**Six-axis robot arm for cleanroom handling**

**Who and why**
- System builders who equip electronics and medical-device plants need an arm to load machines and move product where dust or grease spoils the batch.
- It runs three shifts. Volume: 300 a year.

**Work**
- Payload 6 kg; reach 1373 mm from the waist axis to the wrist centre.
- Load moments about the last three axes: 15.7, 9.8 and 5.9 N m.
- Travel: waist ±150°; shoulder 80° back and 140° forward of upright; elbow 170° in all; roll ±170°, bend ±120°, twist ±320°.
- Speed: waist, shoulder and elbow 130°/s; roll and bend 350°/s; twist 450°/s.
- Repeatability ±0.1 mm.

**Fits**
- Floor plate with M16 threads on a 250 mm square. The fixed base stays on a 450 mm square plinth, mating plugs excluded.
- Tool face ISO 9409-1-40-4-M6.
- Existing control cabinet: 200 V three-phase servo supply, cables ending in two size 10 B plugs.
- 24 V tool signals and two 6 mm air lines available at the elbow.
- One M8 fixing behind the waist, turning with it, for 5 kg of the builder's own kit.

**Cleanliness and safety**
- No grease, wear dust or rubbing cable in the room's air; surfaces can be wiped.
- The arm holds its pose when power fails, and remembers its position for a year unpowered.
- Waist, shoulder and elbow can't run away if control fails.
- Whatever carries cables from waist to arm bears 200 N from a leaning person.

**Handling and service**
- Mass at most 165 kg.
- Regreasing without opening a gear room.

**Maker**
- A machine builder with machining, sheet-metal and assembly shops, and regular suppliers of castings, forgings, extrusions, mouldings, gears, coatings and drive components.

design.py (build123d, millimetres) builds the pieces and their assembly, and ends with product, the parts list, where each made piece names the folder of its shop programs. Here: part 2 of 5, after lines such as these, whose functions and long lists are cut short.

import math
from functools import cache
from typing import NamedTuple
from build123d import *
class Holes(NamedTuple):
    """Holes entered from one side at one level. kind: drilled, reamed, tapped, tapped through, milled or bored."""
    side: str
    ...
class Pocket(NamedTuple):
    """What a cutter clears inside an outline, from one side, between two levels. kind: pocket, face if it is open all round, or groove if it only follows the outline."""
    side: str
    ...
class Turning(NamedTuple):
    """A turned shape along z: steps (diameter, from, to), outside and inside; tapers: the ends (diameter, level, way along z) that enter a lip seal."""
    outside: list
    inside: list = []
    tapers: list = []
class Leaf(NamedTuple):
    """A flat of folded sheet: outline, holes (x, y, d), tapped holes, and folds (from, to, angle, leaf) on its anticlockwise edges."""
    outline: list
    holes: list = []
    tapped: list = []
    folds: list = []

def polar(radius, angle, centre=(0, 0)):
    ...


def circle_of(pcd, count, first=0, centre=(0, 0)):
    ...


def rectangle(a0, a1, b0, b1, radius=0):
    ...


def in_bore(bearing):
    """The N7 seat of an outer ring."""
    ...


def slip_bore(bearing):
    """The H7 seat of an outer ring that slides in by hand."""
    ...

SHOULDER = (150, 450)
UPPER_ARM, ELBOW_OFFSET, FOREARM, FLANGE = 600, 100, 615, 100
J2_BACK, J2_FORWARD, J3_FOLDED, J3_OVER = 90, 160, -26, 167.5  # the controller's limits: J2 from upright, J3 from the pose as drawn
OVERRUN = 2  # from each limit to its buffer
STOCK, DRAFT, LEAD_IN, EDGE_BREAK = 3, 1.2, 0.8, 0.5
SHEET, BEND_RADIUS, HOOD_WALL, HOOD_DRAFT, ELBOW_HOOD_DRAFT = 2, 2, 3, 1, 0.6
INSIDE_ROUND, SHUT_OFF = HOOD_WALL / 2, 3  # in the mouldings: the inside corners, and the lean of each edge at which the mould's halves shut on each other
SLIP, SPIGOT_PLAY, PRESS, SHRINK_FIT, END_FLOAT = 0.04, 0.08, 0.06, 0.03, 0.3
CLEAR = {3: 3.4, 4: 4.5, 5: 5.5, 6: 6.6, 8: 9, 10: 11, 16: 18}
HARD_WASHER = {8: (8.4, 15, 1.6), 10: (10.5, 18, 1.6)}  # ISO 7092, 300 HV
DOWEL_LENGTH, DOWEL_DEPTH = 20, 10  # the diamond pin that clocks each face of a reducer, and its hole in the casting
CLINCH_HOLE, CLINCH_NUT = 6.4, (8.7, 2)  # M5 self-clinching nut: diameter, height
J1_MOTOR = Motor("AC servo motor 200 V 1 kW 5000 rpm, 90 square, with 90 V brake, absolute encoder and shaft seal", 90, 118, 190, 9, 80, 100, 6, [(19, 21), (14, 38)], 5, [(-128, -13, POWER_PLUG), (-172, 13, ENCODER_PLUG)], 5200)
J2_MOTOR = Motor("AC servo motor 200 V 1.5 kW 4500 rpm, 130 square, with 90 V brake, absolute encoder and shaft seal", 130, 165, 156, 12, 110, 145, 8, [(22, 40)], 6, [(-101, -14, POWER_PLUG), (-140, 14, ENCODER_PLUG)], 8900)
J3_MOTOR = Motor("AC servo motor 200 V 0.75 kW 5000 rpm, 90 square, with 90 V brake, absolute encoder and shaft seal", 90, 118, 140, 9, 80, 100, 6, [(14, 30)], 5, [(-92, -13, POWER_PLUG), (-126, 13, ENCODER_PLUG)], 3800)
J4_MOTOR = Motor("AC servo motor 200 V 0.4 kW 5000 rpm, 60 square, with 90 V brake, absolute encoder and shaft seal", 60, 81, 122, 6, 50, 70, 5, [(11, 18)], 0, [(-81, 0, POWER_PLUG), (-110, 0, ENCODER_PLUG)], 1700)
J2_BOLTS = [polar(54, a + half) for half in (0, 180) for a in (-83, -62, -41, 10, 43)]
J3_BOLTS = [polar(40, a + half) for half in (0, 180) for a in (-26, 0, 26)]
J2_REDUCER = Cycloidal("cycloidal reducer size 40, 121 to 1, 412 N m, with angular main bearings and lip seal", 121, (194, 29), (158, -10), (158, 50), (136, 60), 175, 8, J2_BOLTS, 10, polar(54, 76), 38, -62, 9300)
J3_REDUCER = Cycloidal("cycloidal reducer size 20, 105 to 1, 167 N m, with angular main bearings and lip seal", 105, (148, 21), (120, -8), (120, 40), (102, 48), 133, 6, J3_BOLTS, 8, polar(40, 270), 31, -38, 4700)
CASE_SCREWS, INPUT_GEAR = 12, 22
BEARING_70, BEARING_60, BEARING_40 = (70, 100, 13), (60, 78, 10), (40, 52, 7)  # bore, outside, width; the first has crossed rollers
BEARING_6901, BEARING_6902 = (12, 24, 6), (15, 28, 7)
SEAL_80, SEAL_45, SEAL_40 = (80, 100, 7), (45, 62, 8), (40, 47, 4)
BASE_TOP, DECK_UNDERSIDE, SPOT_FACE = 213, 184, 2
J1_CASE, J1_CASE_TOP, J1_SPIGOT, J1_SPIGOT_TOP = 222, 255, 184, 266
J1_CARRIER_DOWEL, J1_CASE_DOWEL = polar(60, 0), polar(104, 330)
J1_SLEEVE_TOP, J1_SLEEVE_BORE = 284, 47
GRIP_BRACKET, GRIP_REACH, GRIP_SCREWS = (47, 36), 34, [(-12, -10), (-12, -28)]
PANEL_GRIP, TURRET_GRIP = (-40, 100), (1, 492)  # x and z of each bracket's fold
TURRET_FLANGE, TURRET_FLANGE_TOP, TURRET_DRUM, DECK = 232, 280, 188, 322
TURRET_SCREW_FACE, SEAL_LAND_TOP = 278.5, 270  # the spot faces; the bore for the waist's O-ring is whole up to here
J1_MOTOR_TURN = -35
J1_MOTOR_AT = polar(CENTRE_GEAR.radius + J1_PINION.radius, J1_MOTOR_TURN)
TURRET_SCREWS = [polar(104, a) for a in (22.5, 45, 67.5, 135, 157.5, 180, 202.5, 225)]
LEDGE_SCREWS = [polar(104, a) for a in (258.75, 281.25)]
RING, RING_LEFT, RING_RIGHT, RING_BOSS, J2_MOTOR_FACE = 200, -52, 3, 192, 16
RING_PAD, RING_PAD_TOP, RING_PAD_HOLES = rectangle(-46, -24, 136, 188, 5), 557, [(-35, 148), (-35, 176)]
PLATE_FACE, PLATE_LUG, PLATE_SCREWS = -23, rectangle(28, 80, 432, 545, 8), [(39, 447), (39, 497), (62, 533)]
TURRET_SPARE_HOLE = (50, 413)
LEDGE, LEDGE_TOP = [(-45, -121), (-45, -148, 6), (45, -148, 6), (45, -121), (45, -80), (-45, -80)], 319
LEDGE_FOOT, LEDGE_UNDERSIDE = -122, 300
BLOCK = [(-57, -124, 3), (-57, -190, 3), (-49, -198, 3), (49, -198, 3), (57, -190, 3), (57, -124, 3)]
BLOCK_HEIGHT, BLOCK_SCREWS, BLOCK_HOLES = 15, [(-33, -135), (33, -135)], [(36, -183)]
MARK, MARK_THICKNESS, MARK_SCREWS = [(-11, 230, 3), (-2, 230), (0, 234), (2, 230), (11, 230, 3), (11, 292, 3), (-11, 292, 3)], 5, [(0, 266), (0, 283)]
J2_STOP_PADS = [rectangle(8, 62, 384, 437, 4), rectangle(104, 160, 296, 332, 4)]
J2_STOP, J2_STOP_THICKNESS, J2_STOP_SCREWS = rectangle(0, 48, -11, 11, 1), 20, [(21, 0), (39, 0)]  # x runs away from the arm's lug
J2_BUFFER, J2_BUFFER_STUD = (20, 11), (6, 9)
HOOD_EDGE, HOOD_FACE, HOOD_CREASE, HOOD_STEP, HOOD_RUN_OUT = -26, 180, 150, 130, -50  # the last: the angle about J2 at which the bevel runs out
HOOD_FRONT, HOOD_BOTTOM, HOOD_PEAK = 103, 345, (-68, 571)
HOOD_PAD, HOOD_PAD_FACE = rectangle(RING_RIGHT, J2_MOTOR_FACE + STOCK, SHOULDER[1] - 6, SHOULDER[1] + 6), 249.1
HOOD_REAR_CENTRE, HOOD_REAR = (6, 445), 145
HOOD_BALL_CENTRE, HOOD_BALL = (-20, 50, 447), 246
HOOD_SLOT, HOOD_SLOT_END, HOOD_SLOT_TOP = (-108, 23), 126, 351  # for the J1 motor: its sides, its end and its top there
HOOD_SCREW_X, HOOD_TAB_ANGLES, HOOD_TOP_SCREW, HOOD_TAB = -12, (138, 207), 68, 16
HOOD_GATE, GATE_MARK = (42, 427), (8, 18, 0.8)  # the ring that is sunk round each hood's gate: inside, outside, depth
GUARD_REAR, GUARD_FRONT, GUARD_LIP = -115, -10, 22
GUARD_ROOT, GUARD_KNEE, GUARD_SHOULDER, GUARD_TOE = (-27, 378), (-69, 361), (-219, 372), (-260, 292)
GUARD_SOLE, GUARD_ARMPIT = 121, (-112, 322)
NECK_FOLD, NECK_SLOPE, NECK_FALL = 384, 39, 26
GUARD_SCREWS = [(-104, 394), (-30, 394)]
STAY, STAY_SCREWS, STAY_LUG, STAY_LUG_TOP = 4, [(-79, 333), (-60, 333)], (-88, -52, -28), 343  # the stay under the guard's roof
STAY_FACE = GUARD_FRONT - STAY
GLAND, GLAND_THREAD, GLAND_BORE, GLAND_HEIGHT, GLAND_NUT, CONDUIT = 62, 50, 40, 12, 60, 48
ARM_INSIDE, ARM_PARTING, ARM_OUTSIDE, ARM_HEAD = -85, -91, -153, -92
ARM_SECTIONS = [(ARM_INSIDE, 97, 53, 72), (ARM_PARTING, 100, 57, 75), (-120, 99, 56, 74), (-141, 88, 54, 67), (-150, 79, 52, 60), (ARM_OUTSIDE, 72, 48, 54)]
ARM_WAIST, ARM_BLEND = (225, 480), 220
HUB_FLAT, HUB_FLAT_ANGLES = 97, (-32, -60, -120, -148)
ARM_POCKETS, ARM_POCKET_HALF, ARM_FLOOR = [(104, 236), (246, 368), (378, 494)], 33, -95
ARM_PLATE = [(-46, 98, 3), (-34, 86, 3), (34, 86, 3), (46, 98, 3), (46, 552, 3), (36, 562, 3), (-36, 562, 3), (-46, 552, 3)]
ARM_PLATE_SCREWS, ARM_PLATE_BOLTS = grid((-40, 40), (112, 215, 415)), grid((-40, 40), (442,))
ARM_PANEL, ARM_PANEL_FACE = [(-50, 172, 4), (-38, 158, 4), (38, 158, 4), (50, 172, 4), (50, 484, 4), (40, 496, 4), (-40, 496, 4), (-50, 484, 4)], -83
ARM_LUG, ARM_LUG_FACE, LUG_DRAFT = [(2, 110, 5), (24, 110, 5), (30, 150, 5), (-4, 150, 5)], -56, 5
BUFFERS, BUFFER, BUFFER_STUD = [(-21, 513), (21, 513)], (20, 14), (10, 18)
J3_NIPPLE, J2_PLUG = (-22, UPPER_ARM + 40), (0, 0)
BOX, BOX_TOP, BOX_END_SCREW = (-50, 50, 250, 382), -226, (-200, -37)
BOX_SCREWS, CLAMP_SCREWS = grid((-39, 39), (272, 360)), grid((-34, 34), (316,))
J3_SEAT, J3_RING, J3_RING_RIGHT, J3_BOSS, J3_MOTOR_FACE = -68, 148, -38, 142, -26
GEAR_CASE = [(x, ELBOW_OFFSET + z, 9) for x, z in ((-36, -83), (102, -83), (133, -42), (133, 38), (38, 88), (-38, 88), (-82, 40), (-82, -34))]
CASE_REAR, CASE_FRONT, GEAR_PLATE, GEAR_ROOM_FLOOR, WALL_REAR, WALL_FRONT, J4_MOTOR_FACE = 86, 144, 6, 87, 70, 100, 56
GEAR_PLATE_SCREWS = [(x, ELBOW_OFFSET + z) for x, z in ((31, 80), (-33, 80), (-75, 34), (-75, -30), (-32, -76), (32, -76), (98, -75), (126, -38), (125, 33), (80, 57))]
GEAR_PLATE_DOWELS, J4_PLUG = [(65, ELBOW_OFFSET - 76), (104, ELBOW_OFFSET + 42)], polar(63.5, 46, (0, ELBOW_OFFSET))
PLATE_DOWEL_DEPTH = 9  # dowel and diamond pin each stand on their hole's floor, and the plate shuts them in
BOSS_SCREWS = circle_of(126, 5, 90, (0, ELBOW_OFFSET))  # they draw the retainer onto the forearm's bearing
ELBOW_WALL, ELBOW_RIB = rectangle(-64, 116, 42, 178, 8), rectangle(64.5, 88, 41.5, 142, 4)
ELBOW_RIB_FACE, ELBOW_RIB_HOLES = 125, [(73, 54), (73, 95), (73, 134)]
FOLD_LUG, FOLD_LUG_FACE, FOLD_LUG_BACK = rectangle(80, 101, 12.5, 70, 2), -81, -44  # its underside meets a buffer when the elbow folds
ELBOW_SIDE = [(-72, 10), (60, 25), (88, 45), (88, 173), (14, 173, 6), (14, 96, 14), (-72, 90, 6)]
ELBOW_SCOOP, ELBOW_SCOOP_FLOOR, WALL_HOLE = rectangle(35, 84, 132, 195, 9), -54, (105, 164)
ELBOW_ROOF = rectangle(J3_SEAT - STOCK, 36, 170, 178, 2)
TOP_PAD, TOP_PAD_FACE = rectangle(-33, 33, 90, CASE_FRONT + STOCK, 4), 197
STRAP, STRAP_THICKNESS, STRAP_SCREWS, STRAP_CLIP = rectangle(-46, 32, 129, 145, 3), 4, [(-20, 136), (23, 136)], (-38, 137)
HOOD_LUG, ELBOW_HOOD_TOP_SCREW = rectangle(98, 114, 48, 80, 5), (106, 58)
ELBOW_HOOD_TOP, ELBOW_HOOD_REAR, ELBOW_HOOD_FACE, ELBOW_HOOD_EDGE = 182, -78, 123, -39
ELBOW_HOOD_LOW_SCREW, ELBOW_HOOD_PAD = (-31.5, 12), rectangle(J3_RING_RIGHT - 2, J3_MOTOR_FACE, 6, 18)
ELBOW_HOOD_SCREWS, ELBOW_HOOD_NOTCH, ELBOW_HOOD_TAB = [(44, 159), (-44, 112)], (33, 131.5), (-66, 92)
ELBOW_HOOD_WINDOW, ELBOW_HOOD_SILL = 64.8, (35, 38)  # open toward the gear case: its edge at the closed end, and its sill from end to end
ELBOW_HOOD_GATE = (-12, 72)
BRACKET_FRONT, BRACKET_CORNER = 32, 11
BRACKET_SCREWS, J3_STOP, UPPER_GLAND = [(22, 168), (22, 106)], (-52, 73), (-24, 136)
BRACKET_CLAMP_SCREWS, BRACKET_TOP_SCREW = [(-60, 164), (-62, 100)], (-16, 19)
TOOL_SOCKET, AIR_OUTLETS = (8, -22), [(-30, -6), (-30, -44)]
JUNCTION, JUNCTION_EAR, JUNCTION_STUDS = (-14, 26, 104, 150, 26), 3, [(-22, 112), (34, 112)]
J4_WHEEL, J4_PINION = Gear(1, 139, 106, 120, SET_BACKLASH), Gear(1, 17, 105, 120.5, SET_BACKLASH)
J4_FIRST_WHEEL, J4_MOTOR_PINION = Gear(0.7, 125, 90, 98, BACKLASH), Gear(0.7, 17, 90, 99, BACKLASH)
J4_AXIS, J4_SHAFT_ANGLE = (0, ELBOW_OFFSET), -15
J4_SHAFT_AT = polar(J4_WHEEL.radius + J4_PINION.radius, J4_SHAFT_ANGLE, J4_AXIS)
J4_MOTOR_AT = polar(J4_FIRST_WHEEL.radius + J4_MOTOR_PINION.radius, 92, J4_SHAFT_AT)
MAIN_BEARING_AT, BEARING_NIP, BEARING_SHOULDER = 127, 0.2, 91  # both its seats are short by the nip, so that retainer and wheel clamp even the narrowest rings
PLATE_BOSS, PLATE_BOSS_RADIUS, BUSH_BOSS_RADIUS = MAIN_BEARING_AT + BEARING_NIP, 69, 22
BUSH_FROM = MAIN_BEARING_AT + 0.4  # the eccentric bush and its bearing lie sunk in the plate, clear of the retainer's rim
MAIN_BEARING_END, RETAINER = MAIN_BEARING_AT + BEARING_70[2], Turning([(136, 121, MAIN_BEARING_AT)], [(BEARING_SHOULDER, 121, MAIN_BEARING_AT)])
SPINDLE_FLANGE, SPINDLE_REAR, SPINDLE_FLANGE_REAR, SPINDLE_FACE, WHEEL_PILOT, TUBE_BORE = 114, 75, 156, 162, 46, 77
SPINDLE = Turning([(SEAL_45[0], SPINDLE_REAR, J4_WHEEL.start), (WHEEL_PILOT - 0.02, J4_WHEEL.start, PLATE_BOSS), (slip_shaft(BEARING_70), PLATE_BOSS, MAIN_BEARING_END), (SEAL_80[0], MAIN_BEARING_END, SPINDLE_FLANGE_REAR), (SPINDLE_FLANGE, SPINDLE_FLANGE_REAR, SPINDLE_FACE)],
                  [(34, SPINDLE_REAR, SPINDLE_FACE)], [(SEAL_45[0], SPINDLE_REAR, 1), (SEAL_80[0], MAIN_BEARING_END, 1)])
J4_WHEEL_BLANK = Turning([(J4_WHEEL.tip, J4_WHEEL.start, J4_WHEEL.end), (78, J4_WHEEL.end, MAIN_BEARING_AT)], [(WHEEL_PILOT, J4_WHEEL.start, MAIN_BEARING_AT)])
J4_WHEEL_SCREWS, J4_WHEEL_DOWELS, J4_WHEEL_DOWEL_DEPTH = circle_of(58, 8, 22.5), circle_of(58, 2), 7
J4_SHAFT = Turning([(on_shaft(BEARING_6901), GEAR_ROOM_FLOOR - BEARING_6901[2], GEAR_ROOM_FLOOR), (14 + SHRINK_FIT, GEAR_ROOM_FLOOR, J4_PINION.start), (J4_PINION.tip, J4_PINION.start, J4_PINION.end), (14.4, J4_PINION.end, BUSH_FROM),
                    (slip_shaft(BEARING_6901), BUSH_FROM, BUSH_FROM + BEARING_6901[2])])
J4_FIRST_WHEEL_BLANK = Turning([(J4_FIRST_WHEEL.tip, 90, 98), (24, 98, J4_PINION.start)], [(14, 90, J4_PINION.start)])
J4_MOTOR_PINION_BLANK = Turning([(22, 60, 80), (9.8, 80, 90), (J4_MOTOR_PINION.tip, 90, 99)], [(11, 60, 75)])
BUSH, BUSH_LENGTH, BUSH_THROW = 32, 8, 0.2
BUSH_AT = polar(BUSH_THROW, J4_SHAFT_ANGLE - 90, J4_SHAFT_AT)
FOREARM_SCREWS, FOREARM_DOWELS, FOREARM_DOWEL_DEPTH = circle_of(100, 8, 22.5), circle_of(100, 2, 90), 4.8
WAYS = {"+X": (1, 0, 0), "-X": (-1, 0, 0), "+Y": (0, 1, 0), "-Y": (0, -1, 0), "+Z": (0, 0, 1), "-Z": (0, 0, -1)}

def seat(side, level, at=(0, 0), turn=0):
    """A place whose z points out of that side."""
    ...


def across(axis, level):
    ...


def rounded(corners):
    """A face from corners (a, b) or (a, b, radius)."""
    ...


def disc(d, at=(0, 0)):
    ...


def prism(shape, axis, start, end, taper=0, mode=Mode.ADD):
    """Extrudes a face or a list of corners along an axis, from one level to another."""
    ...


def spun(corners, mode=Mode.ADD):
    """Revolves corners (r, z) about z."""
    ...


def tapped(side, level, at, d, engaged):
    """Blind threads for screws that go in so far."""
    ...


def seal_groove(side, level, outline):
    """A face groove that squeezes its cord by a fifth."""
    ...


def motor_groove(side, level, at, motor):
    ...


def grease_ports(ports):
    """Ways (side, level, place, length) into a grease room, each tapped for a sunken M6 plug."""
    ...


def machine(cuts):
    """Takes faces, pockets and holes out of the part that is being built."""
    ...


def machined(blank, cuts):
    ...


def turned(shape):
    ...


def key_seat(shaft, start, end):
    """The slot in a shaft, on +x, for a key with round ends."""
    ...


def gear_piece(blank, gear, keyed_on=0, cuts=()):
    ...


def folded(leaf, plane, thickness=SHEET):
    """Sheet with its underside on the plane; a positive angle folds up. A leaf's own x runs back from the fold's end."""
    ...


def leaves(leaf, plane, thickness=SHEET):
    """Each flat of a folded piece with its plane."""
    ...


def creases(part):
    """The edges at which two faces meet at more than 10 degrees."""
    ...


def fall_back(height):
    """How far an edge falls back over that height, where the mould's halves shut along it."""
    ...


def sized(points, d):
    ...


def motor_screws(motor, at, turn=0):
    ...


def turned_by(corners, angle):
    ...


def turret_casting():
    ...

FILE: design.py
def j2_stop_place(lean, inner, outer, way):
    """Where a stop block stands on the turret, so that its buffer meets that flank of the arm's lug squarely at that lean."""
    a, b = (Vector(*turned_by([corner[:2]], lean)[0]) for corner in (inner, outer))
    away = (b - a).normalized().rotate(Axis.Z, 90 * way)
    draft = (RING_LEFT - 1 - J2_BUFFER[0] - ARM_INSIDE) * math.tan(math.radians(LUG_DRAFT))
    y, z, _ = Vector(SHOULDER) + (a + b) / 2 + away * (J2_BUFFER[1] - draft)
    return Plane((RING_LEFT, y, z), (0, away.X, away.Y), WAYS["-X"]).location


J2_STOPS = [j2_stop_place(J2_BACK + OVERRUN, ARM_LUG[0], ARM_LUG[3], 1), j2_stop_place(-J2_FORWARD - OVERRUN, ARM_LUG[1], ARM_LUG[2], -1)]
J2_STOP_BOLTS = [tuple((place * Pos(*at)).position)[1:] for place in J2_STOPS for at in J2_STOP_SCREWS]
J1_BEARING_AT = J1_SLEEVE_TOP + 15
J2_CASE_SCREWS = circle_of(J2_REDUCER.case_pcd, CASE_SCREWS, 15, SHOULDER)
TURRET_CUTS = [
    Pocket("-Z", J1_CASE_TOP - STOCK, J1_CASE_TOP, rectangle(-150, 150, -150, 165), "face"),
    Holes("-Z", J1_CASE_TOP, [(0, 0)], J1_SPIGOT, 20, "bored"),
    Holes("-Z", J1_CASE_TOP + 20, [(0, 0)], 132, J1_BEARING_AT - J1_CASE_TOP - 20, "milled"),
    Holes("-Z", J1_BEARING_AT, [(0, 0)], slip_bore(BEARING_60), BEARING_60[2] + END_FLOAT, "bored"),
    Holes("-Z", J1_BEARING_AT + 10, [(0, 0)], 72, 1, "milled"),
    Holes("-Z", J1_BEARING_AT + 11, [(0, 0)], SEAL_45[1], SEAL_45[2], "bored"),
    Holes("-Z", J1_BEARING_AT + 19, [(0, 0)], 48, 8, "milled"),
    Holes("-Z", J1_CASE_TOP, TURRET_SCREWS, CLEAR[8], TURRET_FLANGE_TOP - J1_CASE_TOP),
    Holes("-Z", J1_CASE_TOP, LEDGE_SCREWS, CLEAR[8], LEDGE_TOP + STOCK - J1_CASE_TOP),
    Holes("-Z", J1_CASE_TOP, [J1_CASE_DOWEL], 8, DOWEL_DEPTH, "reamed"),
    Pocket("+Z", DECK + STOCK, DECK, turned_by(rectangle(24, 132, -56, 56, 10), J1_MOTOR_TURN)),
    Pocket("+Z", LEDGE_TOP + STOCK, LEDGE_TOP, rectangle(-56, 56, -158, -93, 10)),
    Pocket("+Z", STAY_LUG_TOP + 1, DECK, rectangle(STAY_LUG[0] - 10, STAY_LUG[1] + 10, STAY_FACE, STAY_FACE + 19, 9)),
    Holes("+Z", DECK, [J1_MOTOR_AT], J1_MOTOR.pilot, 3, "bored"),
    motor_groove("+Z", DECK, J1_MOTOR_AT, J1_MOTOR),
    tapped("+Z", DECK, motor_screws(J1_MOTOR, J1_MOTOR_AT, J1_MOTOR_TURN), 6, 11),
    Holes("+Z", LEDGE_TOP, BLOCK_SCREWS, 8, LEDGE_TOP - LEDGE_UNDERSIDE, "tapped through"),
    Pocket("-X", RING_LEFT - STOCK, RING_LEFT, rectangle(40, 260, 347, 560), "face"),
    *(Pocket("-X", RING_LEFT - STOCK, RING_LEFT, rectangle(pad[0][0] - 3, pad[2][0] + 3, pad[0][1] - 3, pad[2][1] + 3, 9)) for pad in J2_STOP_PADS),
    tapped("-X", RING_LEFT, J2_STOP_BOLTS, 10, 15),
    tapped("-X", RING_LEFT, [TURRET_SPARE_HOLE], 6, 9),
    Holes("-X", RING_LEFT, [polar(J2_REDUCER.case_pcd / 2, 0, SHOULDER)], J2_REDUCER.case_screw, DOWEL_DEPTH, "reamed"),
    Holes("-X", RING_LEFT, [SHOULDER], J2_REDUCER.spigot[0], 12, "bored"),
    tapped("-X", RING_LEFT, J2_CASE_SCREWS, 8, 15),
    Pocket("+X", J2_MOTOR_FACE + STOCK, J2_MOTOR_FACE, rectangle(48, 255, 348, 555), "face"),
    Holes("+X", J2_MOTOR_FACE, [SHOULDER], J2_MOTOR.pilot, 6, "bored"),
    motor_groove("+X", J2_MOTOR_FACE, SHOULDER, J2_MOTOR),
    tapped("+X", J2_MOTOR_FACE, motor_screws(J2_MOTOR, SHOULDER), 8, 13),
]
TURRET_SPOT_FACES = Holes("+Z", TURRET_FLANGE_TOP + 1, TURRET_SCREWS, 15, TURRET_FLANGE_TOP + 1 - TURRET_SCREW_FACE, "milled")
TURRET_GRIP_SCREWS = [(TURRET_GRIP[0] + x, TURRET_GRIP[1] + z) for x, z in GRIP_SCREWS]
HOOD_FRONT_SCREW = (9.5, SHOULDER[1])
TURRET_PORTS = [("+Z", DECK - 1, (-45, 15), 23), ("+Y", TURRET_FLANGE / 2, (15, 271), 27), ("+Z", SHOULDER[1] + RING_BOSS / 2, (8, SHOULDER[0]), 48)]  # J1 in, J1 out and J2 in
TURRET_DRILLING = [
    *grease_ports(TURRET_PORTS),
    Holes("+Y", STAY_FACE, STAY_SCREWS, 8, STAY_FACE - STAY_LUG[2], "tapped through"),
    tapped("+Z", RING_PAD_TOP, RING_PAD_HOLES, 8, 6),
    tapped("-X", PLATE_FACE, PLATE_SCREWS, 5, 10),
    tapped("-Y", PLATE_LUG[0][0], TURRET_GRIP_SCREWS, 4, 8),
    tapped("-Y", LEDGE_FOOT, MARK_SCREWS, 5, 7),
    tapped("+Y", HOOD_PAD_FACE, [HOOD_FRONT_SCREW], 5, 9),
]


def make_turret():
    return machined(turret_casting(), [*TURRET_CUTS, TURRET_SPOT_FACES, *TURRET_DRILLING])


J2_BUFFER_AT = (0, J2_BUFFER[0] / 2 + 1)
J2_STOP_CUTS = [Holes("+Z", J2_STOP_THICKNESS, J2_STOP_SCREWS, CLEAR[10], J2_STOP_THICKNESS), tapped("-X", 0, [J2_BUFFER_AT], *J2_BUFFER_STUD)]


def make_j2_stop_block():
    with BuildPart() as block:
        prism(J2_STOP, "Z", 0, J2_STOP_THICKNESS)
        machine(J2_STOP_CUTS)
    return block.part


BLOCK_CUTS = [Holes("+Z", BLOCK_HEIGHT, BLOCK_SCREWS + BLOCK_HOLES, CLEAR[8], BLOCK_HEIGHT)]


def make_rear_block():
    with BuildPart() as block:
        prism(BLOCK, "Z", 0, BLOCK_HEIGHT)
        machine(BLOCK_CUTS)
    return block.part


MARK_LEAF = Leaf(MARK, sized(MARK_SCREWS, CLEAR[5]))


def make_zero_mark():
    # its notch stands over the tick in the base when the waist is at zero; the other axes are mastered by labels, which are left off
    return folded(MARK_LEAF, Plane.XY, MARK_THICKNESS)


HOOD_SLOPE = math.degrees(math.atan2(HOOD_PEAK[1] - SHOULDER[1], HOOD_PEAK[0] - SHOULDER[0]) - math.acos(HOOD_FRONT / math.dist(HOOD_PEAK, SHOULDER)))


def hood_outline(inset):
    """The shoulder hood seen along x, so far inside its skin."""
    front, rear = HOOD_FRONT - inset, HOOD_REAR - inset
    start = Vector(polar(front, HOOD_SLOPE, SHOULDER))
    with BuildSketch() as outline:
        with BuildLine():
            low = polar(front, -80, SHOULDER)
            ThreePointArc(start, polar(front, 0, SHOULDER), low)
            Polyline(low, (SHOULDER[0] - 30, HOOD_BOTTOM + inset), (-200, HOOD_BOTTOM + inset), start + Vector(polar(360, HOOD_SLOPE + 90)), start)
        make_face()
        with BuildSketch(mode=Mode.INTERSECT):
            with Locations(HOOD_REAR_CENTRE):
                Circle(rear)
                Rectangle(300, 2 * rear + 20, align=(Align.MIN, Align.CENTER))
    return outline.face()


def hood_bevel_outline(radius):
    """The bevel seen along x: along the top, round the front, and out through the bottom."""
    start, end = (Vector(polar(radius, angle, SHOULDER)) for angle in (HOOD_SLOPE, HOOD_RUN_OUT))
    with BuildSketch() as outline:
        with BuildLine():
            ThreePointArc(start, polar(radius, 0, SHOULDER), end)
            Polyline(end, end + Vector(polar(360, HOOD_RUN_OUT - 90)), (-300, 300), start + Vector(polar(360, HOOD_SLOPE + 90)), start)
        make_face()
    return outline.face()


@cache
def hood_body(inset):
    crease = HOOD_FRONT - (HOOD_CREASE - HOOD_EDGE) * math.tan(math.radians(HOOD_DRAFT)) - inset * math.sqrt(2)
    with BuildPart() as body:
        prism(hood_outline(inset), "X", HOOD_EDGE - inset, HOOD_FACE - inset, HOOD_DRAFT)
        loft([across("X", x) * hood_bevel_outline(crease + HOOD_CREASE - x) for x in (HOOD_EDGE - 10, HOOD_FACE + 1)], ruled=True, mode=Mode.INTERSECT)
        with Locations(Location(HOOD_BALL_CENTRE, (0, 90, 0))):
            Sphere(HOOD_BALL - inset, mode=Mode.INTERSECT)
        if inset:
            fillet(creases(body.part).filter_by_position(Axis.X, HOOD_EDGE, HOOD_FACE), INSIDE_ROUND)
    return body.part


def hood_openings():
    """The step round the turret's ring, and the slot underneath."""
    (rear, front), start = HOOD_SLOT, HOOD_EDGE - 14
    wider = fall_back(HOOD_SLOT_END - start)
    with BuildPart() as step:
        prism([(HOOD_STEP, 620), (HOOD_STEP, 500), (20, 400), (20, 300), (300, 300), (300, 620)], "X", HOOD_EDGE, RING_RIGHT + 1, SHUT_OFF)
    with BuildPart() as slot:
        prism([(start, rear - wider), (HOOD_SLOT_END, rear, 56), (HOOD_SLOT_END, front, 56), (start, front + wider)], "Z", 300, 400)
        prism([(start, 300), (HOOD_SLOT_END + 1, 300), (HOOD_SLOT_END + 1, HOOD_SLOT_TOP - fall_back(1)), (start, HOOD_SLOT_TOP + wider)], "Y", -200, 200, mode=Mode.INTERSECT)
    return [step.part, slot.part]


def hood_seat(centre, radius, angle, aside=0, x=HOOD_SCREW_X):
    """Where a screw's head lies on the hood; z points out."""
    (y, z), = turned_by([(radius - (x - HOOD_EDGE - 5) * math.tan(math.radians(HOOD_DRAFT)), aside)], angle)
    return Plane((x, centre[0] + y, centre[1] + z), (1, 0, 0), (0, *polar(1, angle)))


HOOD_SEATS = [*(hood_seat(HOOD_REAR_CENTRE, HOOD_REAR, angle) for angle in HOOD_TAB_ANGLES), hood_seat(SHOULDER, HOOD_FRONT, HOOD_SLOPE, HOOD_TOP_SCREW), hood_seat(SHOULDER, HOOD_FRONT, 0, x=HOOD_FRONT_SCREW[0])]


def gate_mark(level, at):
    inside, outside, depth = GATE_MARK
    with BuildPart() as mark:
        spun([(inside / 2, 0), (inside / 2 + depth, -depth), (outside / 2 - depth, -depth), (outside / 2, 0)])
    return seat("+X", level, at) * mark.part


def shoulder_hood_moulding():
    with BuildPart() as hood:
        add(hood_body(0))
        add(hood_body(HOOD_WALL), mode=Mode.SUBTRACT)
        add(hood_openings(), mode=Mode.SUBTRACT)
        add(gate_mark(HOOD_FACE, HOOD_GATE), mode=Mode.SUBTRACT)
    return hood.part


def drilled_wall(moulding, seats, screw=5):
    with BuildPart() as hood:
        add(moulding)
        with Locations(*seats):
            Cylinder(CLEAR[screw] / 2, 4 * HOOD_WALL, mode=Mode.SUBTRACT)
    return hood.part


def make_shoulder_hood():
    return drilled_wall(shoulder_hood_moulding(), HOOD_SEATS)


def turret_plate_leaf():
    """The plate that closes the hood's rear, with three tabs for the hood's screws; x, y are the turret's y, z."""
    def tab_line(plane):
        return [tuple(plane.from_local_coords((0, way * HOOD_TAB / 2, -HOOD_WALL - 0.45 - SHEET - BEND_RADIUS)))[1:] for way in (1, -1)]

    tab = Leaf([(0, 0), (HOOD_TAB, 0), (HOOD_TAB, 17, 4), (0, 17, 4)], [(HOOD_TAB / 2, HOOD_SCREW_X - PLATE_FACE - BEND_RADIUS, CLINCH_HOLE)])
    tabs, rim = [tab_line(plane) for plane in HOOD_SEATS[:3]], []
    for angle in range(126, 222, 3):
        if angle in HOOD_TAB_ANGLES:
            rim += tabs[HOOD_TAB_ANGLES.index(angle)]
        elif all(abs(angle - t) > 4 for t in HOOD_TAB_ANGLES):
            rim.append(polar(HOOD_REAR - HOOD_WALL - 1, angle, HOOD_REAR_CENTRE))
    round_ring = [polar(RING / 2 + 1.5, angle, SHOULDER) for angle in range(186, 119, -6)]
    (pad_rear, pad_foot, _), _, (_, pad_top, _), _ = J2_STOP_PADS[0]
    round_pad = [(28, pad_foot - 2), (pad_rear - 2, pad_foot - 2, 3), (pad_rear - 2, pad_top + 2.4, 3)]
    outline = [*rim, (-96, 350), (-62, 350), (-62, 376, 10), (-14, 376, 10), (-14, 350), (28, 350), *round_pad, *round_ring, (104, 542), (104, 548), *tabs[2], (78, 551), (74, 555), (-64, 566)]
    return Leaf(outline, sized(PLATE_SCREWS, CLEAR[5]) + sized(GUARD_SCREWS, CLINCH_HOLE), folds=[(*line, 90, tab) for line in tabs])


TURRET_PLATE = turret_plate_leaf(), across("X", PLATE_FACE - SHEET)


def make_turret_plate():
    return folded(*TURRET_PLATE)


def guard_leaf():
    """The guard's rear wall with its outer wall and sole; the sole goes on as the slanted front, which takes the gland. x, y are the turret's -x, z."""
    root, knee, shoulder, toe, armpit = (Vector(-x, z) for x, z in (GUARD_ROOT, GUARD_KNEE, GUARD_SHOULDER, GUARD_TOE, GUARD_ARMPIT))
    down, roof = (toe - shoulder).normalized(), (shoulder - knee).normalized()
    inward, under = Vector(down.Y, -down.X), roof.rotate(Axis.Z, -90) * SHEET
    heel, setback = toe + inward * GUARD_SOLE, SHEET + BEND_RADIUS
    depth, height = GUARD_FRONT - GUARD_REAR - setback, (toe - shoulder).length
    slant, front = math.degrees(math.atan2(height, depth - GUARD_LIP)), math.hypot(height, depth - GUARD_LIP) - 14
    eave, toe, heel = shoulder + inward * setback + under, toe + inward * setback - down * setback, heel - down * setback
    tall, wide = (eave - toe).length, (toe - heel).length
    face = Leaf([(0, 0), (wide, 0), (wide, 12), (wide - 22, front - 42), (wide * 0.1, front), (0, front)], [(wide * 0.42, front * 0.36, GLAND_THREAD + 0.5)])
    sole = Leaf(rectangle(0, wide, 0, GUARD_LIP - 4), folds=[((wide, GUARD_LIP - 4), (0, GUARD_LIP - 4), slant, face)])
    outer = Leaf([(0, 0), (tall, 0), (tall, GUARD_LIP - 2), (0, depth)])
    corners = [tuple(p)[:2] for p in (heel, toe, eave, shoulder - roof * 6 + under, knee + under, root + Vector(1, -5), armpit)]
    corners[5] += (1,)
    return Leaf(corners, folds=[(corners[1], corners[2], 90, outer), (corners[0], corners[1], 90, sole)])


GUARD = guard_leaf(), Plane((0, GUARD_REAR, 0), (-1, 0, 0), (0, 1, 0))


def make_guard():
    return folded(*GUARD)


def guard_roof_leaf():
    """The strip on the turret plate that slopes down to the guard's roof, and is welded along its walls; x, y are the turret's -y, z."""
    run, rise = GUARD_KNEE[0] - GUARD_SHOULDER[0], GUARD_SHOULDER[1] - GUARD_KNEE[1]
    top = Plane((GUARD_KNEE[0], 0, GUARD_KNEE[1]), z_dir=(rise, 0, run))
    left, right = -GUARD_FRONT + 8, -GUARD_REAR - 5
    wide, long = right - left, math.hypot(run, rise) + 1
    roof = Leaf([(0, 0), (wide, 0), (wide + 5, 5), (wide + 5, long, 1), (-8, long, 1), (-8, 8)])
    slope = Leaf(rectangle(0, wide, 0, NECK_SLOPE), folds=[((wide, NECK_SLOPE), (0, NECK_SLOPE), NECK_FALL + math.degrees(math.atan2(rise, run)), roof)])

    def strip(fold):
        return Leaf([(left, fold), (right, fold), (right, 404, 4), (left, 404, 4)], [(-y, z, CLEAR[6]) for y, z in GUARD_SCREWS], folds=[((left, fold), (right, fold), 90 - NECK_FALL, slope)])

    above = top.to_local_coords(list(leaves(strip(NECK_FOLD), NECK_PLANE))[-1][1].origin).Z + SHEET
    return strip(NECK_FOLD - above / top.z_dir.Z)


NECK_PLANE = Plane((PLATE_FACE - SHEET, 0, 0), (0, -1, 0), (-1, 0, 0))
GUARD_ROOF = guard_roof_leaf(), NECK_PLANE


def make_guard_roof():
    return folded(*GUARD_ROOF)


def guard_stay_leaf():
    """The web that carries the guard from the turret's lug."""
    slope = (GUARD_SHOULDER[1] - GUARD_KNEE[1]) / (GUARD_SHOULDER[0] - GUARD_KNEE[0])
    roof = [(x, GUARD_KNEE[1] + slope * (x - GUARD_KNEE[0]) - SHEET * math.hypot(1, slope)) for x in (-80, -190)]
    return Leaf([(-50, DECK + 1, 2), (-50, STAY_LUG_TOP + 2, 3), *roof, (-190, 350, 3), (-105, DECK + 1, 10)], sized(STAY_SCREWS, CLEAR[8]))


GUARD_STAY_LEAF = guard_stay_leaf()


def make_guard_stay():
    return folded(GUARD_STAY_LEAF, Plane.XY, STAY)


# ---------------------------------------------------------------- upper arm

def arm_outline(hub, half, head):
    """The arm seen along x: two hubs, joined by blended flanks."""
    def tangent(radius, reach):
        return math.degrees(math.atan2(reach, half) - math.acos(radius / math.hypot(half, reach)))

    low, high = polar(hub, tangent(hub, ARM_WAIST[0])), polar(head, -tangent(head, UPPER_ARM - ARM_WAIST[1]), (0, UPPER_ARM))
    with BuildSketch() as outline:
        with BuildLine():
            for way in (1, -1):
                FilletPolyline(*((way * y, z) for y, z in (low, (half, ARM_WAIST[0]), (half, ARM_WAIST[1]), high)), radius=ARM_BLEND)
            ThreePointArc(low, (0, -hub), (-low[0], low[1]))
            ThreePointArc(high, (0, UPPER_ARM + head), (-high[0], high[1]))
        make_face()
    return outline.face()


def upper_arm_recesses():
    """The cored rooms for the two reducers."""
    with BuildPart() as rooms:
        for reducer, z, seat_x in ((J2_REDUCER, 0, RING_LEFT), (J3_REDUCER, UPPER_ARM, J3_SEAT)):
            for end in (seat_x - reducer.nose[1] + 1, ARM_INSIDE + 25):
                prism(disc(reducer.nose[0] - 2, (0, z)), "X", ARM_INSIDE, end, 3)
    return rooms.solids()

@cache
def upper_arm_casting():
    with BuildPart() as arm:
        loft([across("X", x) * arm_outline(*sizes) for x, *sizes in ARM_SECTIONS], ruled=True)
        prism(ARM_PANEL, "X", ARM_INSIDE, ARM_PANEL_FACE, 20)
        prism(ARM_LUG, "X", ARM_INSIDE, ARM_LUG_FACE, LUG_DRAFT)
        for angle in HUB_FLAT_ANGLES:
            for end in (ARM_INSIDE, ARM_OUTSIDE):
                prism(turned_by(rectangle(HUB_FLAT, HUB_FLAT + 20, -30, 30), angle), "X", ARM_PARTING, end, -DRAFT, Mode.SUBTRACT)
        for start, end in ARM_POCKETS:
            with BuildPart(mode=Mode.SUBTRACT) as pocket:
                prism(rectangle(-ARM_POCKET_HALF, ARM_POCKET_HALF, start, end, 12), "X", ARM_OUTSIDE, ARM_FLOOR, 2)
                fillet(pocket.edges().group_by(Axis.X)[-1], 5)
        add(upper_arm_recesses(), mode=Mode.SUBTRACT)
    return arm.part


ARM_J3_BOLTS = [(y, UPPER_ARM + z) for y, z in J3_BOLTS]
ARM_J3_DOWEL = (J3_REDUCER.output_dowel[0], UPPER_ARM + J3_REDUCER.output_dowel[1])
ARM_BOLT_FACE, J2_CARRIER_SEAT, J3_CARRIER_SEAT = ARM_OUTSIDE + SPOT_FACE, RING_LEFT - J2_REDUCER.carrier[1], J3_SEAT - J3_REDUCER.carrier[1]
NIPPLE_OFFSET = Vector(J3_NIPPLE) - Vector(0, UPPER_ARM)  # a channel leads from the nipple to the carrier's bore
J3_GREASE_CHANNEL = [(y, UPPER_ARM + z, r) for y, z, r in turned_by(rectangle(6, NIPPLE_OFFSET.length + 3, -3.5, 3.5, 3), math.degrees(math.atan2(NIPPLE_OFFSET.Y, NIPPLE_OFFSET.X)))]
UPPER_ARM_GREASE_WAYS = [Holes("-X", ARM_OUTSIDE, [J2_PLUG, (0, UPPER_ARM)], 6.8, 53), Holes("-X", ARM_OUTSIDE, [J3_NIPPLE], 5, 48)]
UPPER_ARM_GREASE_THREADS = [Holes("-X", ARM_OUTSIDE, ways.at, d, 1.5 * d, "tapped") for ways, d in zip(UPPER_ARM_GREASE_WAYS, (8, 6))]
UPPER_ARM_CUTS = [
    Holes("-X", ARM_OUTSIDE, J2_BOLTS, HARD_WASHER[10][1] + 1, SPOT_FACE, "milled"),
    Holes("-X", ARM_OUTSIDE, ARM_J3_BOLTS, HARD_WASHER[8][1] + 1, SPOT_FACE, "milled"),
    Holes("-X", ARM_BOLT_FACE, J2_BOLTS, CLEAR[10], 50),
    Holes("-X", ARM_BOLT_FACE, ARM_J3_BOLTS, CLEAR[8], 46),
    tapped("-X", ARM_OUTSIDE, ARM_PLATE_SCREWS + BOX_SCREWS, 5, 10),
    tapped("-X", ARM_OUTSIDE, ARM_PLATE_BOLTS, 6, 10),
    Holes("+X", ARM_INSIDE, [(0, UPPER_ARM)], J3_RING + 6, ARM_INSIDE - ARM_HEAD, "milled"),
    Holes("+X", ARM_INSIDE, [(0, 0)], J2_REDUCER.nose[0] + 6, 19, "milled"),
    Holes("+X", ARM_INSIDE - 19, [(0, 0)], J2_REDUCER.carrier[0], 8, "bored"),
    Holes("+X", ARM_HEAD, [(0, UPPER_ARM)], J3_REDUCER.nose[0] + 6, 18, "milled"),
    Holes("+X", ARM_HEAD - 18, [(0, UPPER_ARM)], J3_REDUCER.carrier[0], 6, "bored"),
    Pocket("+X", J3_CARRIER_SEAT, J3_CARRIER_SEAT - 2, J3_GREASE_CHANNEL),
    Holes("+X", J2_CARRIER_SEAT, [J2_REDUCER.output_dowel], J2_REDUCER.output_screw, DOWEL_DEPTH, "reamed"),
    Holes("+X", J3_CARRIER_SEAT, [ARM_J3_DOWEL], J3_REDUCER.output_screw, DOWEL_DEPTH, "reamed"),
    tapped("+X", ARM_INSIDE, BUFFERS, *BUFFER_STUD),
]


def make_upper_arm():
    return machined(upper_arm_casting(), UPPER_ARM_GREASE_WAYS + UPPER_ARM_CUTS + UPPER_ARM_GREASE_THREADS)


ARM_PLATE_LEAF = Leaf(ARM_PLATE, sized(ARM_PLATE_SCREWS + BOX_SCREWS, CLEAR[5]) + sized(ARM_PLATE_BOLTS, CLEAR[6]))


def make_arm_plate():
    return folded(ARM_PLATE_LEAF, Plane.XY)


BOX_DEPTH = ARM_OUTSIDE - SHEET - BOX_TOP
BOX_GLAND = BOX_TOP + BOX_DEPTH / 2 + 0.5


def cable_box_leaf():
    """A tray that stands upside down on the arm's plate, with a gland in each end; x, y are the arm's y, z."""
    setback = SHEET + BEND_RADIUS
    y0, y1, z0, z1 = BOX[0] + setback, BOX[1] - setback, BOX[2] + setback, BOX[3] - setback
    wall = BOX_DEPTH - setback - 0.5
    end = Leaf(rectangle(0, y1 - y0, 0, wall), [((y1 - y0) / 2, BOX_GLAND - BOX_TOP - setback, GLAND_THREAD + 0.5)])
    upper_end = end._replace(tapped=[(BOX_END_SCREW[1] - y0, BOX_END_SCREW[0] - BOX_TOP - setback, 3)])
    side = Leaf([(0, 0), (z1 - z0, 0), (z1 - z0 + 3.5, 3.5), (z1 - z0 + 3.5, wall), (-3.5, wall), (-3.5, 3.5)])
    corners = [(y0, z0), (y1, z0), (y1, z1), (y0, z1)]
    return Leaf(corners, sized(BOX_SCREWS + CLAMP_SCREWS, CLEAR[5]), folds=[(corners[k], corners[(k + 1) % 4], 90, leaf) for k, leaf in ((1, side), (3, side), (0, end), (2, upper_end))])


CABLE_BOX = cable_box_leaf(), across("X", BOX_TOP)


def make_cable_box():
    return folded(*CABLE_BOX)


# ---------------------------------------------------------------- elbow

def gear_room(margin):
    """Round the J4 gears."""
    with BuildSketch() as room:
        for d, at in ((J4_WHEEL.tip, J4_AXIS), (J4_FIRST_WHEEL.tip, J4_SHAFT_AT), (28, J4_MOTOR_AT)):
            with Locations(at):
                Circle(d / 2 + margin)
    return room.face()


@cache
def elbow_outside():
    # case, wall and ring meet without blends
    x, z = J4_MOTOR_AT
    with BuildPart() as case:
        prism(GEAR_CASE, "Y", CASE_FRONT + STOCK, CASE_REAR, DRAFT)
        fillet(case.edges().group_by(Axis.Y)[0], 5)
    with BuildPart() as elbow:
        add(case.part)
        prism(ELBOW_WALL, "Y", WALL_REAR - STOCK + 1, WALL_FRONT)
        prism(ELBOW_RIB, "X", 100, ELBOW_RIB_FACE)
        prism(rectangle(x - 32, x + 32, z - 32, z + 32, 8), "Y", WALL_REAR, J4_MOTOR_FACE - STOCK)
        prism(TOP_PAD, "Z", 170, TOP_PAD_FACE)
        prism(HOOD_LUG, "Z", 165, ELBOW_HOOD_TOP - HOOD_WALL)
        prism(disc(J3_RING), "X", J3_SEAT - STOCK, J3_RING_RIGHT)
        prism(disc(J3_BOSS), "X", J3_RING_RIGHT, J3_MOTOR_FACE + STOCK)
        prism(ELBOW_SIDE, "X", J3_SEAT - STOCK, J3_RING_RIGHT - 1)
        prism(FOLD_LUG, "X", FOLD_LUG_FACE, FOLD_LUG_BACK)
        prism(ELBOW_HOOD_PAD, "Y", ELBOW_HOOD_REAR + HOOD_WALL, -60)
        prism(ELBOW_ROOF, "Y", BRACKET_FRONT + 1, WALL_REAR)
    return elbow.part


@cache
def elbow_rooms():
    with BuildPart() as gears:
        prism(gear_room(2.5), "Y", GEAR_ROOM_FLOOR + 2, CASE_FRONT + 30)
        prism(disc(42, J4_AXIS), "Y", 40, GEAR_ROOM_FLOOR + 5)
    with BuildPart() as reducer:
        prism(disc(110), "X", J3_SEAT - 25, -46)
        fillet(reducer.edges().sort_by(Axis.X)[-1], 5)
        prism(disc(72), "X", -50, J3_MOTOR_FACE + 25)
    return gears.part, reducer.part


@cache
def elbow_casting():
    with BuildPart() as elbow:
        add(elbow_outside())
        add(list(elbow_rooms()), mode=Mode.SUBTRACT)
    return elbow.part


J3_CASE_SCREWS = circle_of(J3_REDUCER.case_pcd, CASE_SCREWS, 15)
ELBOW_CUTS = [
    Pocket("+Y", CASE_FRONT + STOCK, CASE_FRONT, rectangle(-95, 145, 5, 205), "face"),
    Holes("+Y", GEAR_ROOM_FLOOR + 2, [J4_AXIS], 84, 2, "milled"),
    Holes("+Y", GEAR_ROOM_FLOOR + 2, [J4_SHAFT_AT], 40, 2, "milled"),
    Holes("+Y", GEAR_ROOM_FLOOR, [J4_AXIS], SEAL_45[1], SEAL_45[2], "bored"),
    Holes("+Y", GEAR_ROOM_FLOOR - SEAL_45[2], [J4_AXIS], 50, GEAR_ROOM_FLOOR - SEAL_45[2] - WALL_REAR + STOCK, "milled"),
    Holes("+Y", GEAR_ROOM_FLOOR, [J4_SHAFT_AT], slip_bore(BEARING_6901), BEARING_6901[2] + END_FLOAT, "bored"),
    Holes("+Y", GEAR_ROOM_FLOOR - BEARING_6901[2], [J4_SHAFT_AT], 20, 1.5, "milled"),
    tapped("+Y", CASE_FRONT, GEAR_PLATE_SCREWS, 5, 10),
    Holes("+Y", CASE_FRONT, GEAR_PLATE_DOWELS, 5, PLATE_DOWEL_DEPTH, "reamed"),
    Pocket("-Y", J4_MOTOR_FACE - STOCK, J4_MOTOR_FACE, rectangle(J4_MOTOR_AT[0] - 40, J4_MOTOR_AT[0] + 40, J4_MOTOR_AT[1] - 40, J4_MOTOR_AT[1] + 34, 8)),
    Holes("-Y", J4_MOTOR_FACE, [J4_MOTOR_AT], J4_MOTOR.pilot, 3, "bored"),
    Holes("-Y", J4_MOTOR_FACE + 3, [J4_MOTOR_AT], 26, GEAR_ROOM_FLOOR - J4_MOTOR_FACE, "milled"),
    motor_groove("-Y", J4_MOTOR_FACE, J4_MOTOR_AT, J4_MOTOR),
    tapped("-Y", J4_MOTOR_FACE, motor_screws(J4_MOTOR, J4_MOTOR_AT), 5, 10),
    Pocket("-X", J3_SEAT - STOCK, J3_SEAT, rectangle(-90, FOLD_LUG[0][0] - 2, -90, 195, 9)),
    Pocket("-X", J3_SEAT - STOCK, ELBOW_SCOOP_FLOOR, ELBOW_SCOOP),
    Holes("-X", J3_SEAT, [(0, 0)], J3_REDUCER.spigot[0], 10, "bored"),
    tapped("-X", J3_SEAT, J3_CASE_SCREWS, 6, 11),
    tapped("-X", J3_SEAT, BRACKET_SCREWS, 5, 10),
    tapped("-X", J3_SEAT, [J3_STOP], 10, 18),
    Holes("-X", J3_SEAT, [(J3_REDUCER.case_pcd / 2, 0)], J3_REDUCER.case_screw, DOWEL_DEPTH, "reamed"),
    Holes("+X", J3_MOTOR_FACE + STOCK, [(0, 0)], 122, STOCK, "milled"),
    Holes("+X", J3_MOTOR_FACE, [(0, 0)], J3_MOTOR.pilot, 4, "bored"),
    motor_groove("+X", J3_MOTOR_FACE, (0, 0), J3_MOTOR),
    tapped("+X", J3_MOTOR_FACE, motor_screws(J3_MOTOR, (0, 0)), 6, 11),
]
ELBOW_PORTS = [("-Z", -J3_BOSS / 2, (-33, 0), 37), ("-Z", GEAR_CASE[0][1], (0, 110), 13)]  # J3 out and J4 out
ELBOW_DRILLING = [
    *grease_ports(ELBOW_PORTS),
    tapped("+Z", TOP_PAD_FACE, STRAP_SCREWS, 6, 8),
    Holes("+Z", ELBOW_HOOD_TOP - HOOD_WALL, [ELBOW_HOOD_TOP_SCREW], 5, 14, "tapped through"),
    tapped("+X", ELBOW_RIB_FACE, ELBOW_RIB_HOLES, 5, 6),
    tapped("+Y", WALL_FRONT, [WALL_HOLE], 5, 8),
    tapped("-Y", ELBOW_HOOD_REAR + HOOD_WALL, [ELBOW_HOOD_LOW_SCREW], 5, 9),
]


def make_elbow_housing():
    return machined(elbow_casting(), ELBOW_CUTS + ELBOW_DRILLING)


def gear_seal_line():
    """Between the gear room and the plate's screws."""
    with BuildSketch() as line:
        add(gear_room(4.8))
        corners = [v for v in line.vertices() if len({e.radius for e in line.edges() if e.distance_to(v) < 1e-4}) > 1]
        fillet(corners, 6)
    return line.face()


PLATE_FRONT, GEAR_SEAL_LINE = CASE_FRONT + GEAR_PLATE, gear_seal_line()
GEAR_PLATE_CUTS = [
    Holes("-Y", PLATE_BOSS, [J4_AXIS], slip_bore(BEARING_70), MAIN_BEARING_END - PLATE_BOSS, "bored"),
    Holes("-Y", MAIN_BEARING_END, [J4_AXIS], BEARING_SHOULDER, 4, "milled"),
    Holes("-Y", PLATE_BOSS, [BUSH_AT], BUSH, BUSH_FROM + BUSH_LENGTH - PLATE_BOSS, "bored"),
    Holes("-Y", PLATE_BOSS, BOSS_SCREWS, CLEAR[5], PLATE_FRONT - PLATE_BOSS),
    Holes("-Y", CASE_FRONT, GEAR_PLATE_SCREWS, CLEAR[5], GEAR_PLATE),
    Holes("-Y", CASE_FRONT, GEAR_PLATE_DOWELS, 4.8, 4.5, "milled"),  # to be reamed; their floors are flat, so that the front face stays whole
    Holes("-Y", PLATE_BOSS, [J4_PLUG], 5, 10),
    seal_groove("-Y", CASE_FRONT, GEAR_SEAL_LINE),
    tapped("+Y", PLATE_FRONT, [J4_PLUG], 6, 9),
    Holes("+Y", PLATE_FRONT, [J4_AXIS], SEAL_80[1], SEAL_80[2], "bored"),
]
PLATE_PIN_HOLES = Holes("-Y", CASE_FRONT, GEAR_PLATE_DOWELS, 5, 4, "reamed")
BUSH_LOCK = Holes("+X", J4_SHAFT_AT[0] + BUSH_BOSS_RADIUS, [(BUSH_FROM + BUSH_LENGTH / 2, BUSH_AT[1])], 4, BUSH_BOSS_RADIUS - BUSH / 2 + 1, "tapped through")


def gear_plate_boss():
    """The boss that holds both front bearings."""
    with BuildSketch() as boss:
        with Locations(J4_AXIS):
            Circle(PLATE_BOSS_RADIUS)
        with Locations(J4_SHAFT_AT):
            Circle(BUSH_BOSS_RADIUS)
        with Locations(Location(J4_AXIS, J4_SHAFT_ANGLE)):
            Rectangle(J4_WHEEL.radius + J4_PINION.radius, 2 * BUSH_BOSS_RADIUS, align=(Align.MIN, Align.CENTER))
        fillet([v for v in boss.vertices() if abs(math.dist((v.X, v.Y), J4_AXIS) - PLATE_BOSS_RADIUS) < 0.01 and v.X > 0], 9)
    return boss.face()


def make_gear_plate():
    with BuildPart() as plate:
        prism(GEAR_CASE, "Y", CASE_FRONT, PLATE_FRONT)
        prism(gear_plate_boss(), "Y", PLATE_BOSS, CASE_FRONT)
        machine([*GEAR_PLATE_CUTS, PLATE_PIN_HOLES, BUSH_LOCK])
    return plate.part


def about_spindle(points):
    """Places on the gear plate, as the pieces on the spindle's line have them."""
    return [(x, ELBOW_OFFSET - z) for x, z in points]


RETAINER_CUTS = [Holes("+Z", MAIN_BEARING_AT, about_spindle(BOSS_SCREWS), 5, 6, "tapped through"), Holes("+Z", MAIN_BEARING_AT, about_spindle([J4_PLUG]), 5, 6)]


def make_bearing_retainer():
    return machined(turned(RETAINER), RETAINER_CUTS)


BUSH_BLANK = Turning([(BUSH - 0.02, 0, BUSH_LENGTH)], [(20, 0, BUSH_LENGTH)])
BUSH_CUTS = [Holes("+Z", BUSH_LENGTH, [(BUSH_THROW, 0)], in_bore(BEARING_6901), BEARING_6901[2], "bored"), Holes("+Z", BUSH_LENGTH, [polar(14.2, angle) for angle in (120, 240)], 2, 3)]


def make_eccentric_bush():
    """Turned in its seat with a pin spanner, it brings the J4 pinion into the wheel until the play is gone; a set screw locks it."""
    return machined(turned(BUSH_BLANK), BUSH_CUTS)


J4_SHAFT_KEY, J5_PINION_KEY = key_seat(14, 91, 103), key_seat(12, -4, 24)
SPINDLE_CUTS = [Holes("+Z", SPINDLE_FACE, FOREARM_SCREWS, CLEAR[5], SPINDLE_FACE - SPINDLE_FLANGE_REAR), Holes("+Z", SPINDLE_FACE, FOREARM_DOWELS, 5, 7, "reamed")]
SPINDLE_DRILLING = [tapped("-Z", PLATE_BOSS, J4_WHEEL_SCREWS, 5, 9), Holes("-Z", PLATE_BOSS, J4_WHEEL_DOWELS, 5, 6, "reamed")]


def make_spindle():
    return machined(turned(SPINDLE), SPINDLE_CUTS + SPINDLE_DRILLING)


J4_WHEEL_CUTS = [Holes("+Z", MAIN_BEARING_AT, J4_WHEEL_SCREWS, CLEAR[5], MAIN_BEARING_AT - J4_WHEEL.start), Holes("+Z", MAIN_BEARING_AT, J4_WHEEL_DOWELS, 5, J4_WHEEL_DOWEL_DEPTH, "reamed")]


def make_j4_wheel():
    return gear_piece(J4_WHEEL_BLANK, J4_WHEEL, cuts=J4_WHEEL_CUTS)


def make_j4_pinion_shaft():
    return gear_piece(J4_SHAFT, J4_PINION, cuts=[J4_SHAFT_KEY])


def make_j4_first_wheel():
    return gear_piece(J4_FIRST_WHEEL_BLANK, J4_FIRST_WHEEL, keyed_on=14)


J4_SET_SCREW = Holes("+X", 11, [(0, 68)], 4, 7, "tapped through")


def make_j4_motor_pinion():
    return gear_piece(J4_MOTOR_PINION_BLANK, J4_MOTOR_PINION, cuts=[J4_SET_SCREW])


STRAP_LEAF = Leaf(STRAP, sized(STRAP_SCREWS, CLEAR[6]) + sized([STRAP_CLIP], 4))


def make_top_strap():
    return folded(STRAP_LEAF, Plane.XY, STRAP_THICKNESS)


BRACKET_TOP, BRACKET_REAR = ELBOW_HOOD_TOP - HOOD_WALL, ELBOW_HOOD_REAR + HOOD_WALL


def elbow_bracket_leaf():
    """The top, with the side that takes the gland and the rear folded down from it; x, y are the elbow's -x, y."""
    setback, ease = SHEET + BEND_RADIUS, (SHEET + BEND_RADIUS) * math.tan(math.radians(22.5))
    left, right, rear = -(J3_SEAT - SHEET) - setback, -56, BRACKET_REAR + BRACKET_CORNER + ease
    side_at = lambda y, z, *rest: (BRACKET_FRONT - y, BRACKET_TOP - setback - z, *rest)
    rear_at = lambda x, z, *rest: (left + x, BRACKET_TOP - BRACKET_CORNER - ease - z, *rest)
    side = Leaf([side_at(*p) for p in ((BRACKET_FRONT, BRACKET_TOP - setback), (rear, BRACKET_TOP - setback), (BRACKET_REAR, 164), (BRACKET_REAR, 63, 5), (-45, 63, 5), (-24, 78, 10), (BRACKET_FRONT, 78, 5))],
                [side_at(*p) for p in (*sized(BRACKET_SCREWS, CLEAR[5]), (*J3_STOP, CLEAR[10]), (*UPPER_GLAND, GLAND_THREAD + 0.5), *sized(BRACKET_CLAMP_SCREWS, CLINCH_HOLE))])
    back = Leaf([rear_at(*p) for p in ((-left, BRACKET_TOP - BRACKET_CORNER - ease), (-right, BRACKET_TOP - BRACKET_CORNER - ease), (-right, 100, 4), (-left, 100, 4))], [rear_at(*p) for p in sized(ELBOW_HOOD_SCREWS, CLINCH_HOLE) + sized(JUNCTION_STUDS, 4)])
    width, bevel = left - right, BRACKET_CORNER * math.sqrt(2) - 2 * ease
    corner = Leaf(rectangle(0, width, 0, bevel), folds=[((width, bevel), (0, bevel), 45, back)])
    return Leaf([(right, rear), (left, rear), (left, BRACKET_FRONT), (right, BRACKET_FRONT, 4)], [(-x, y, d) for x, y, d in sized([TOOL_SOCKET], 30.5) + sized(AIR_OUTLETS, 12.5) + sized([BRACKET_TOP_SCREW], CLINCH_HOLE)],
                folds=[((right, rear), (left, rear), 45, corner), ((left, rear), (left, BRACKET_FRONT), 90, side)])


ELBOW_BRACKET = elbow_bracket_leaf(), Plane((0, 0, BRACKET_TOP), (-1, 0, 0), (0, 0, -1))


def make_elbow_bracket():
    return folded(*ELBOW_BRACKET)


def elbow_hood_body(inset):
    """Round about the J3 motor, and drawn in toward its closed end."""
    def outline(x, front, bottom):
        draft = x * math.tan(math.radians(ELBOW_HOOD_DRAFT))
        rear, top = ELBOW_HOOD_REAR + inset + draft, ELBOW_HOOD_TOP - inset - draft
        radius = (front - inset - rear) / 2 - 0.5
        return across("X", x) * rounded([(rear, bottom + inset, radius), (front - inset, bottom + inset, radius), (front - inset, top), (rear, top, 15 - inset)])

    with BuildPart() as body:
        loft([outline(-70 - inset, 81, -82), outline(ELBOW_HOOD_FACE - inset, 69, -63)], ruled=True)
        fillet(body.edges().group_by(Axis.X)[-1], 7 - inset)
    return body.part


def elbow_hood_openings():
    """The stepped rim, and the window toward the gear case."""
    # the edges that run along the hood lean by 3 degrees, but the window's sill by less than 1
    (notch_x, notch_z), (tab_x, tab_z) = ELBOW_HOOD_NOTCH, ELBOW_HOOD_TAB
    with BuildPart() as rim:
        prism([(-90, -120), (ELBOW_HOOD_EDGE, -120), (ELBOW_HOOD_EDGE, tab_z), (tab_x, tab_z + fall_back(ELBOW_HOOD_EDGE - tab_x)), (tab_x, notch_z - fall_back(notch_x - tab_x)), (notch_x, notch_z), (notch_x, 220), (-90, 220)], "Y", -120, 120)
    with BuildPart() as window:
        loft([across("X", x) * rounded(rectangle(ELBOW_HOOD_WINDOW - fall_back(ELBOW_HOOD_FACE - x), 120, sill, 220)) for x, sill in zip((-90, 130), ELBOW_HOOD_SILL)])
    return [rim.part, window.part]


def elbow_hood_moulding():
    with BuildPart() as hood:
        add(elbow_hood_body(0))
        add(elbow_hood_body(HOOD_WALL), mode=Mode.SUBTRACT)
        add(elbow_hood_openings(), mode=Mode.SUBTRACT)
        add(gate_mark(ELBOW_HOOD_FACE, ELBOW_HOOD_GATE), mode=Mode.SUBTRACT)
    return hood.part


# The hood leans by its draft, so that its rear and its top lie flat on the bracket.
ELBOW_HOOD_PLACE = Pos(0, ELBOW_HOOD_REAR, ELBOW_HOOD_TOP) * Rot(0, -ELBOW_HOOD_DRAFT, -ELBOW_HOOD_DRAFT) * Pos(0, -ELBOW_HOOD_REAR, -ELBOW_HOOD_TOP)
ELBOW_HOOD_SEATS = [Plane(ELBOW_HOOD_PLACE.inverse() * place) for place in (*(seat("-Y", ELBOW_HOOD_REAR, at) for at in [*ELBOW_HOOD_SCREWS, ELBOW_HOOD_LOW_SCREW]), seat("+Z", ELBOW_HOOD_TOP, ELBOW_HOOD_TOP_SCREW))]


def make_elbow_hood():
    return drilled_wall(elbow_hood_moulding(), ELBOW_HOOD_SEATS)


# ---------------------------------------------------------------- forearm

def cheek_outline(half, rear, inset=0):
    """The right cheek and its cover seen along x: straight, drawn in, and round about J5."""
    end = 37 - inset
    with BuildSketch() as outline:
        with BuildLine():
            for way in (1, -1):
                FilletPolyline(*((y, way * z) for y, z in ((rear + inset, half - inset), (515, half - inset), (570, end), (FOREARM, end))), radius=90)
            ThreePointArc((FOREARM, end), (FOREARM + end, 0), (FOREARM, -end))
            Line((rear + inset, half - inset), (rear + inset, inset - half))
        make_face()
    return outline.face()
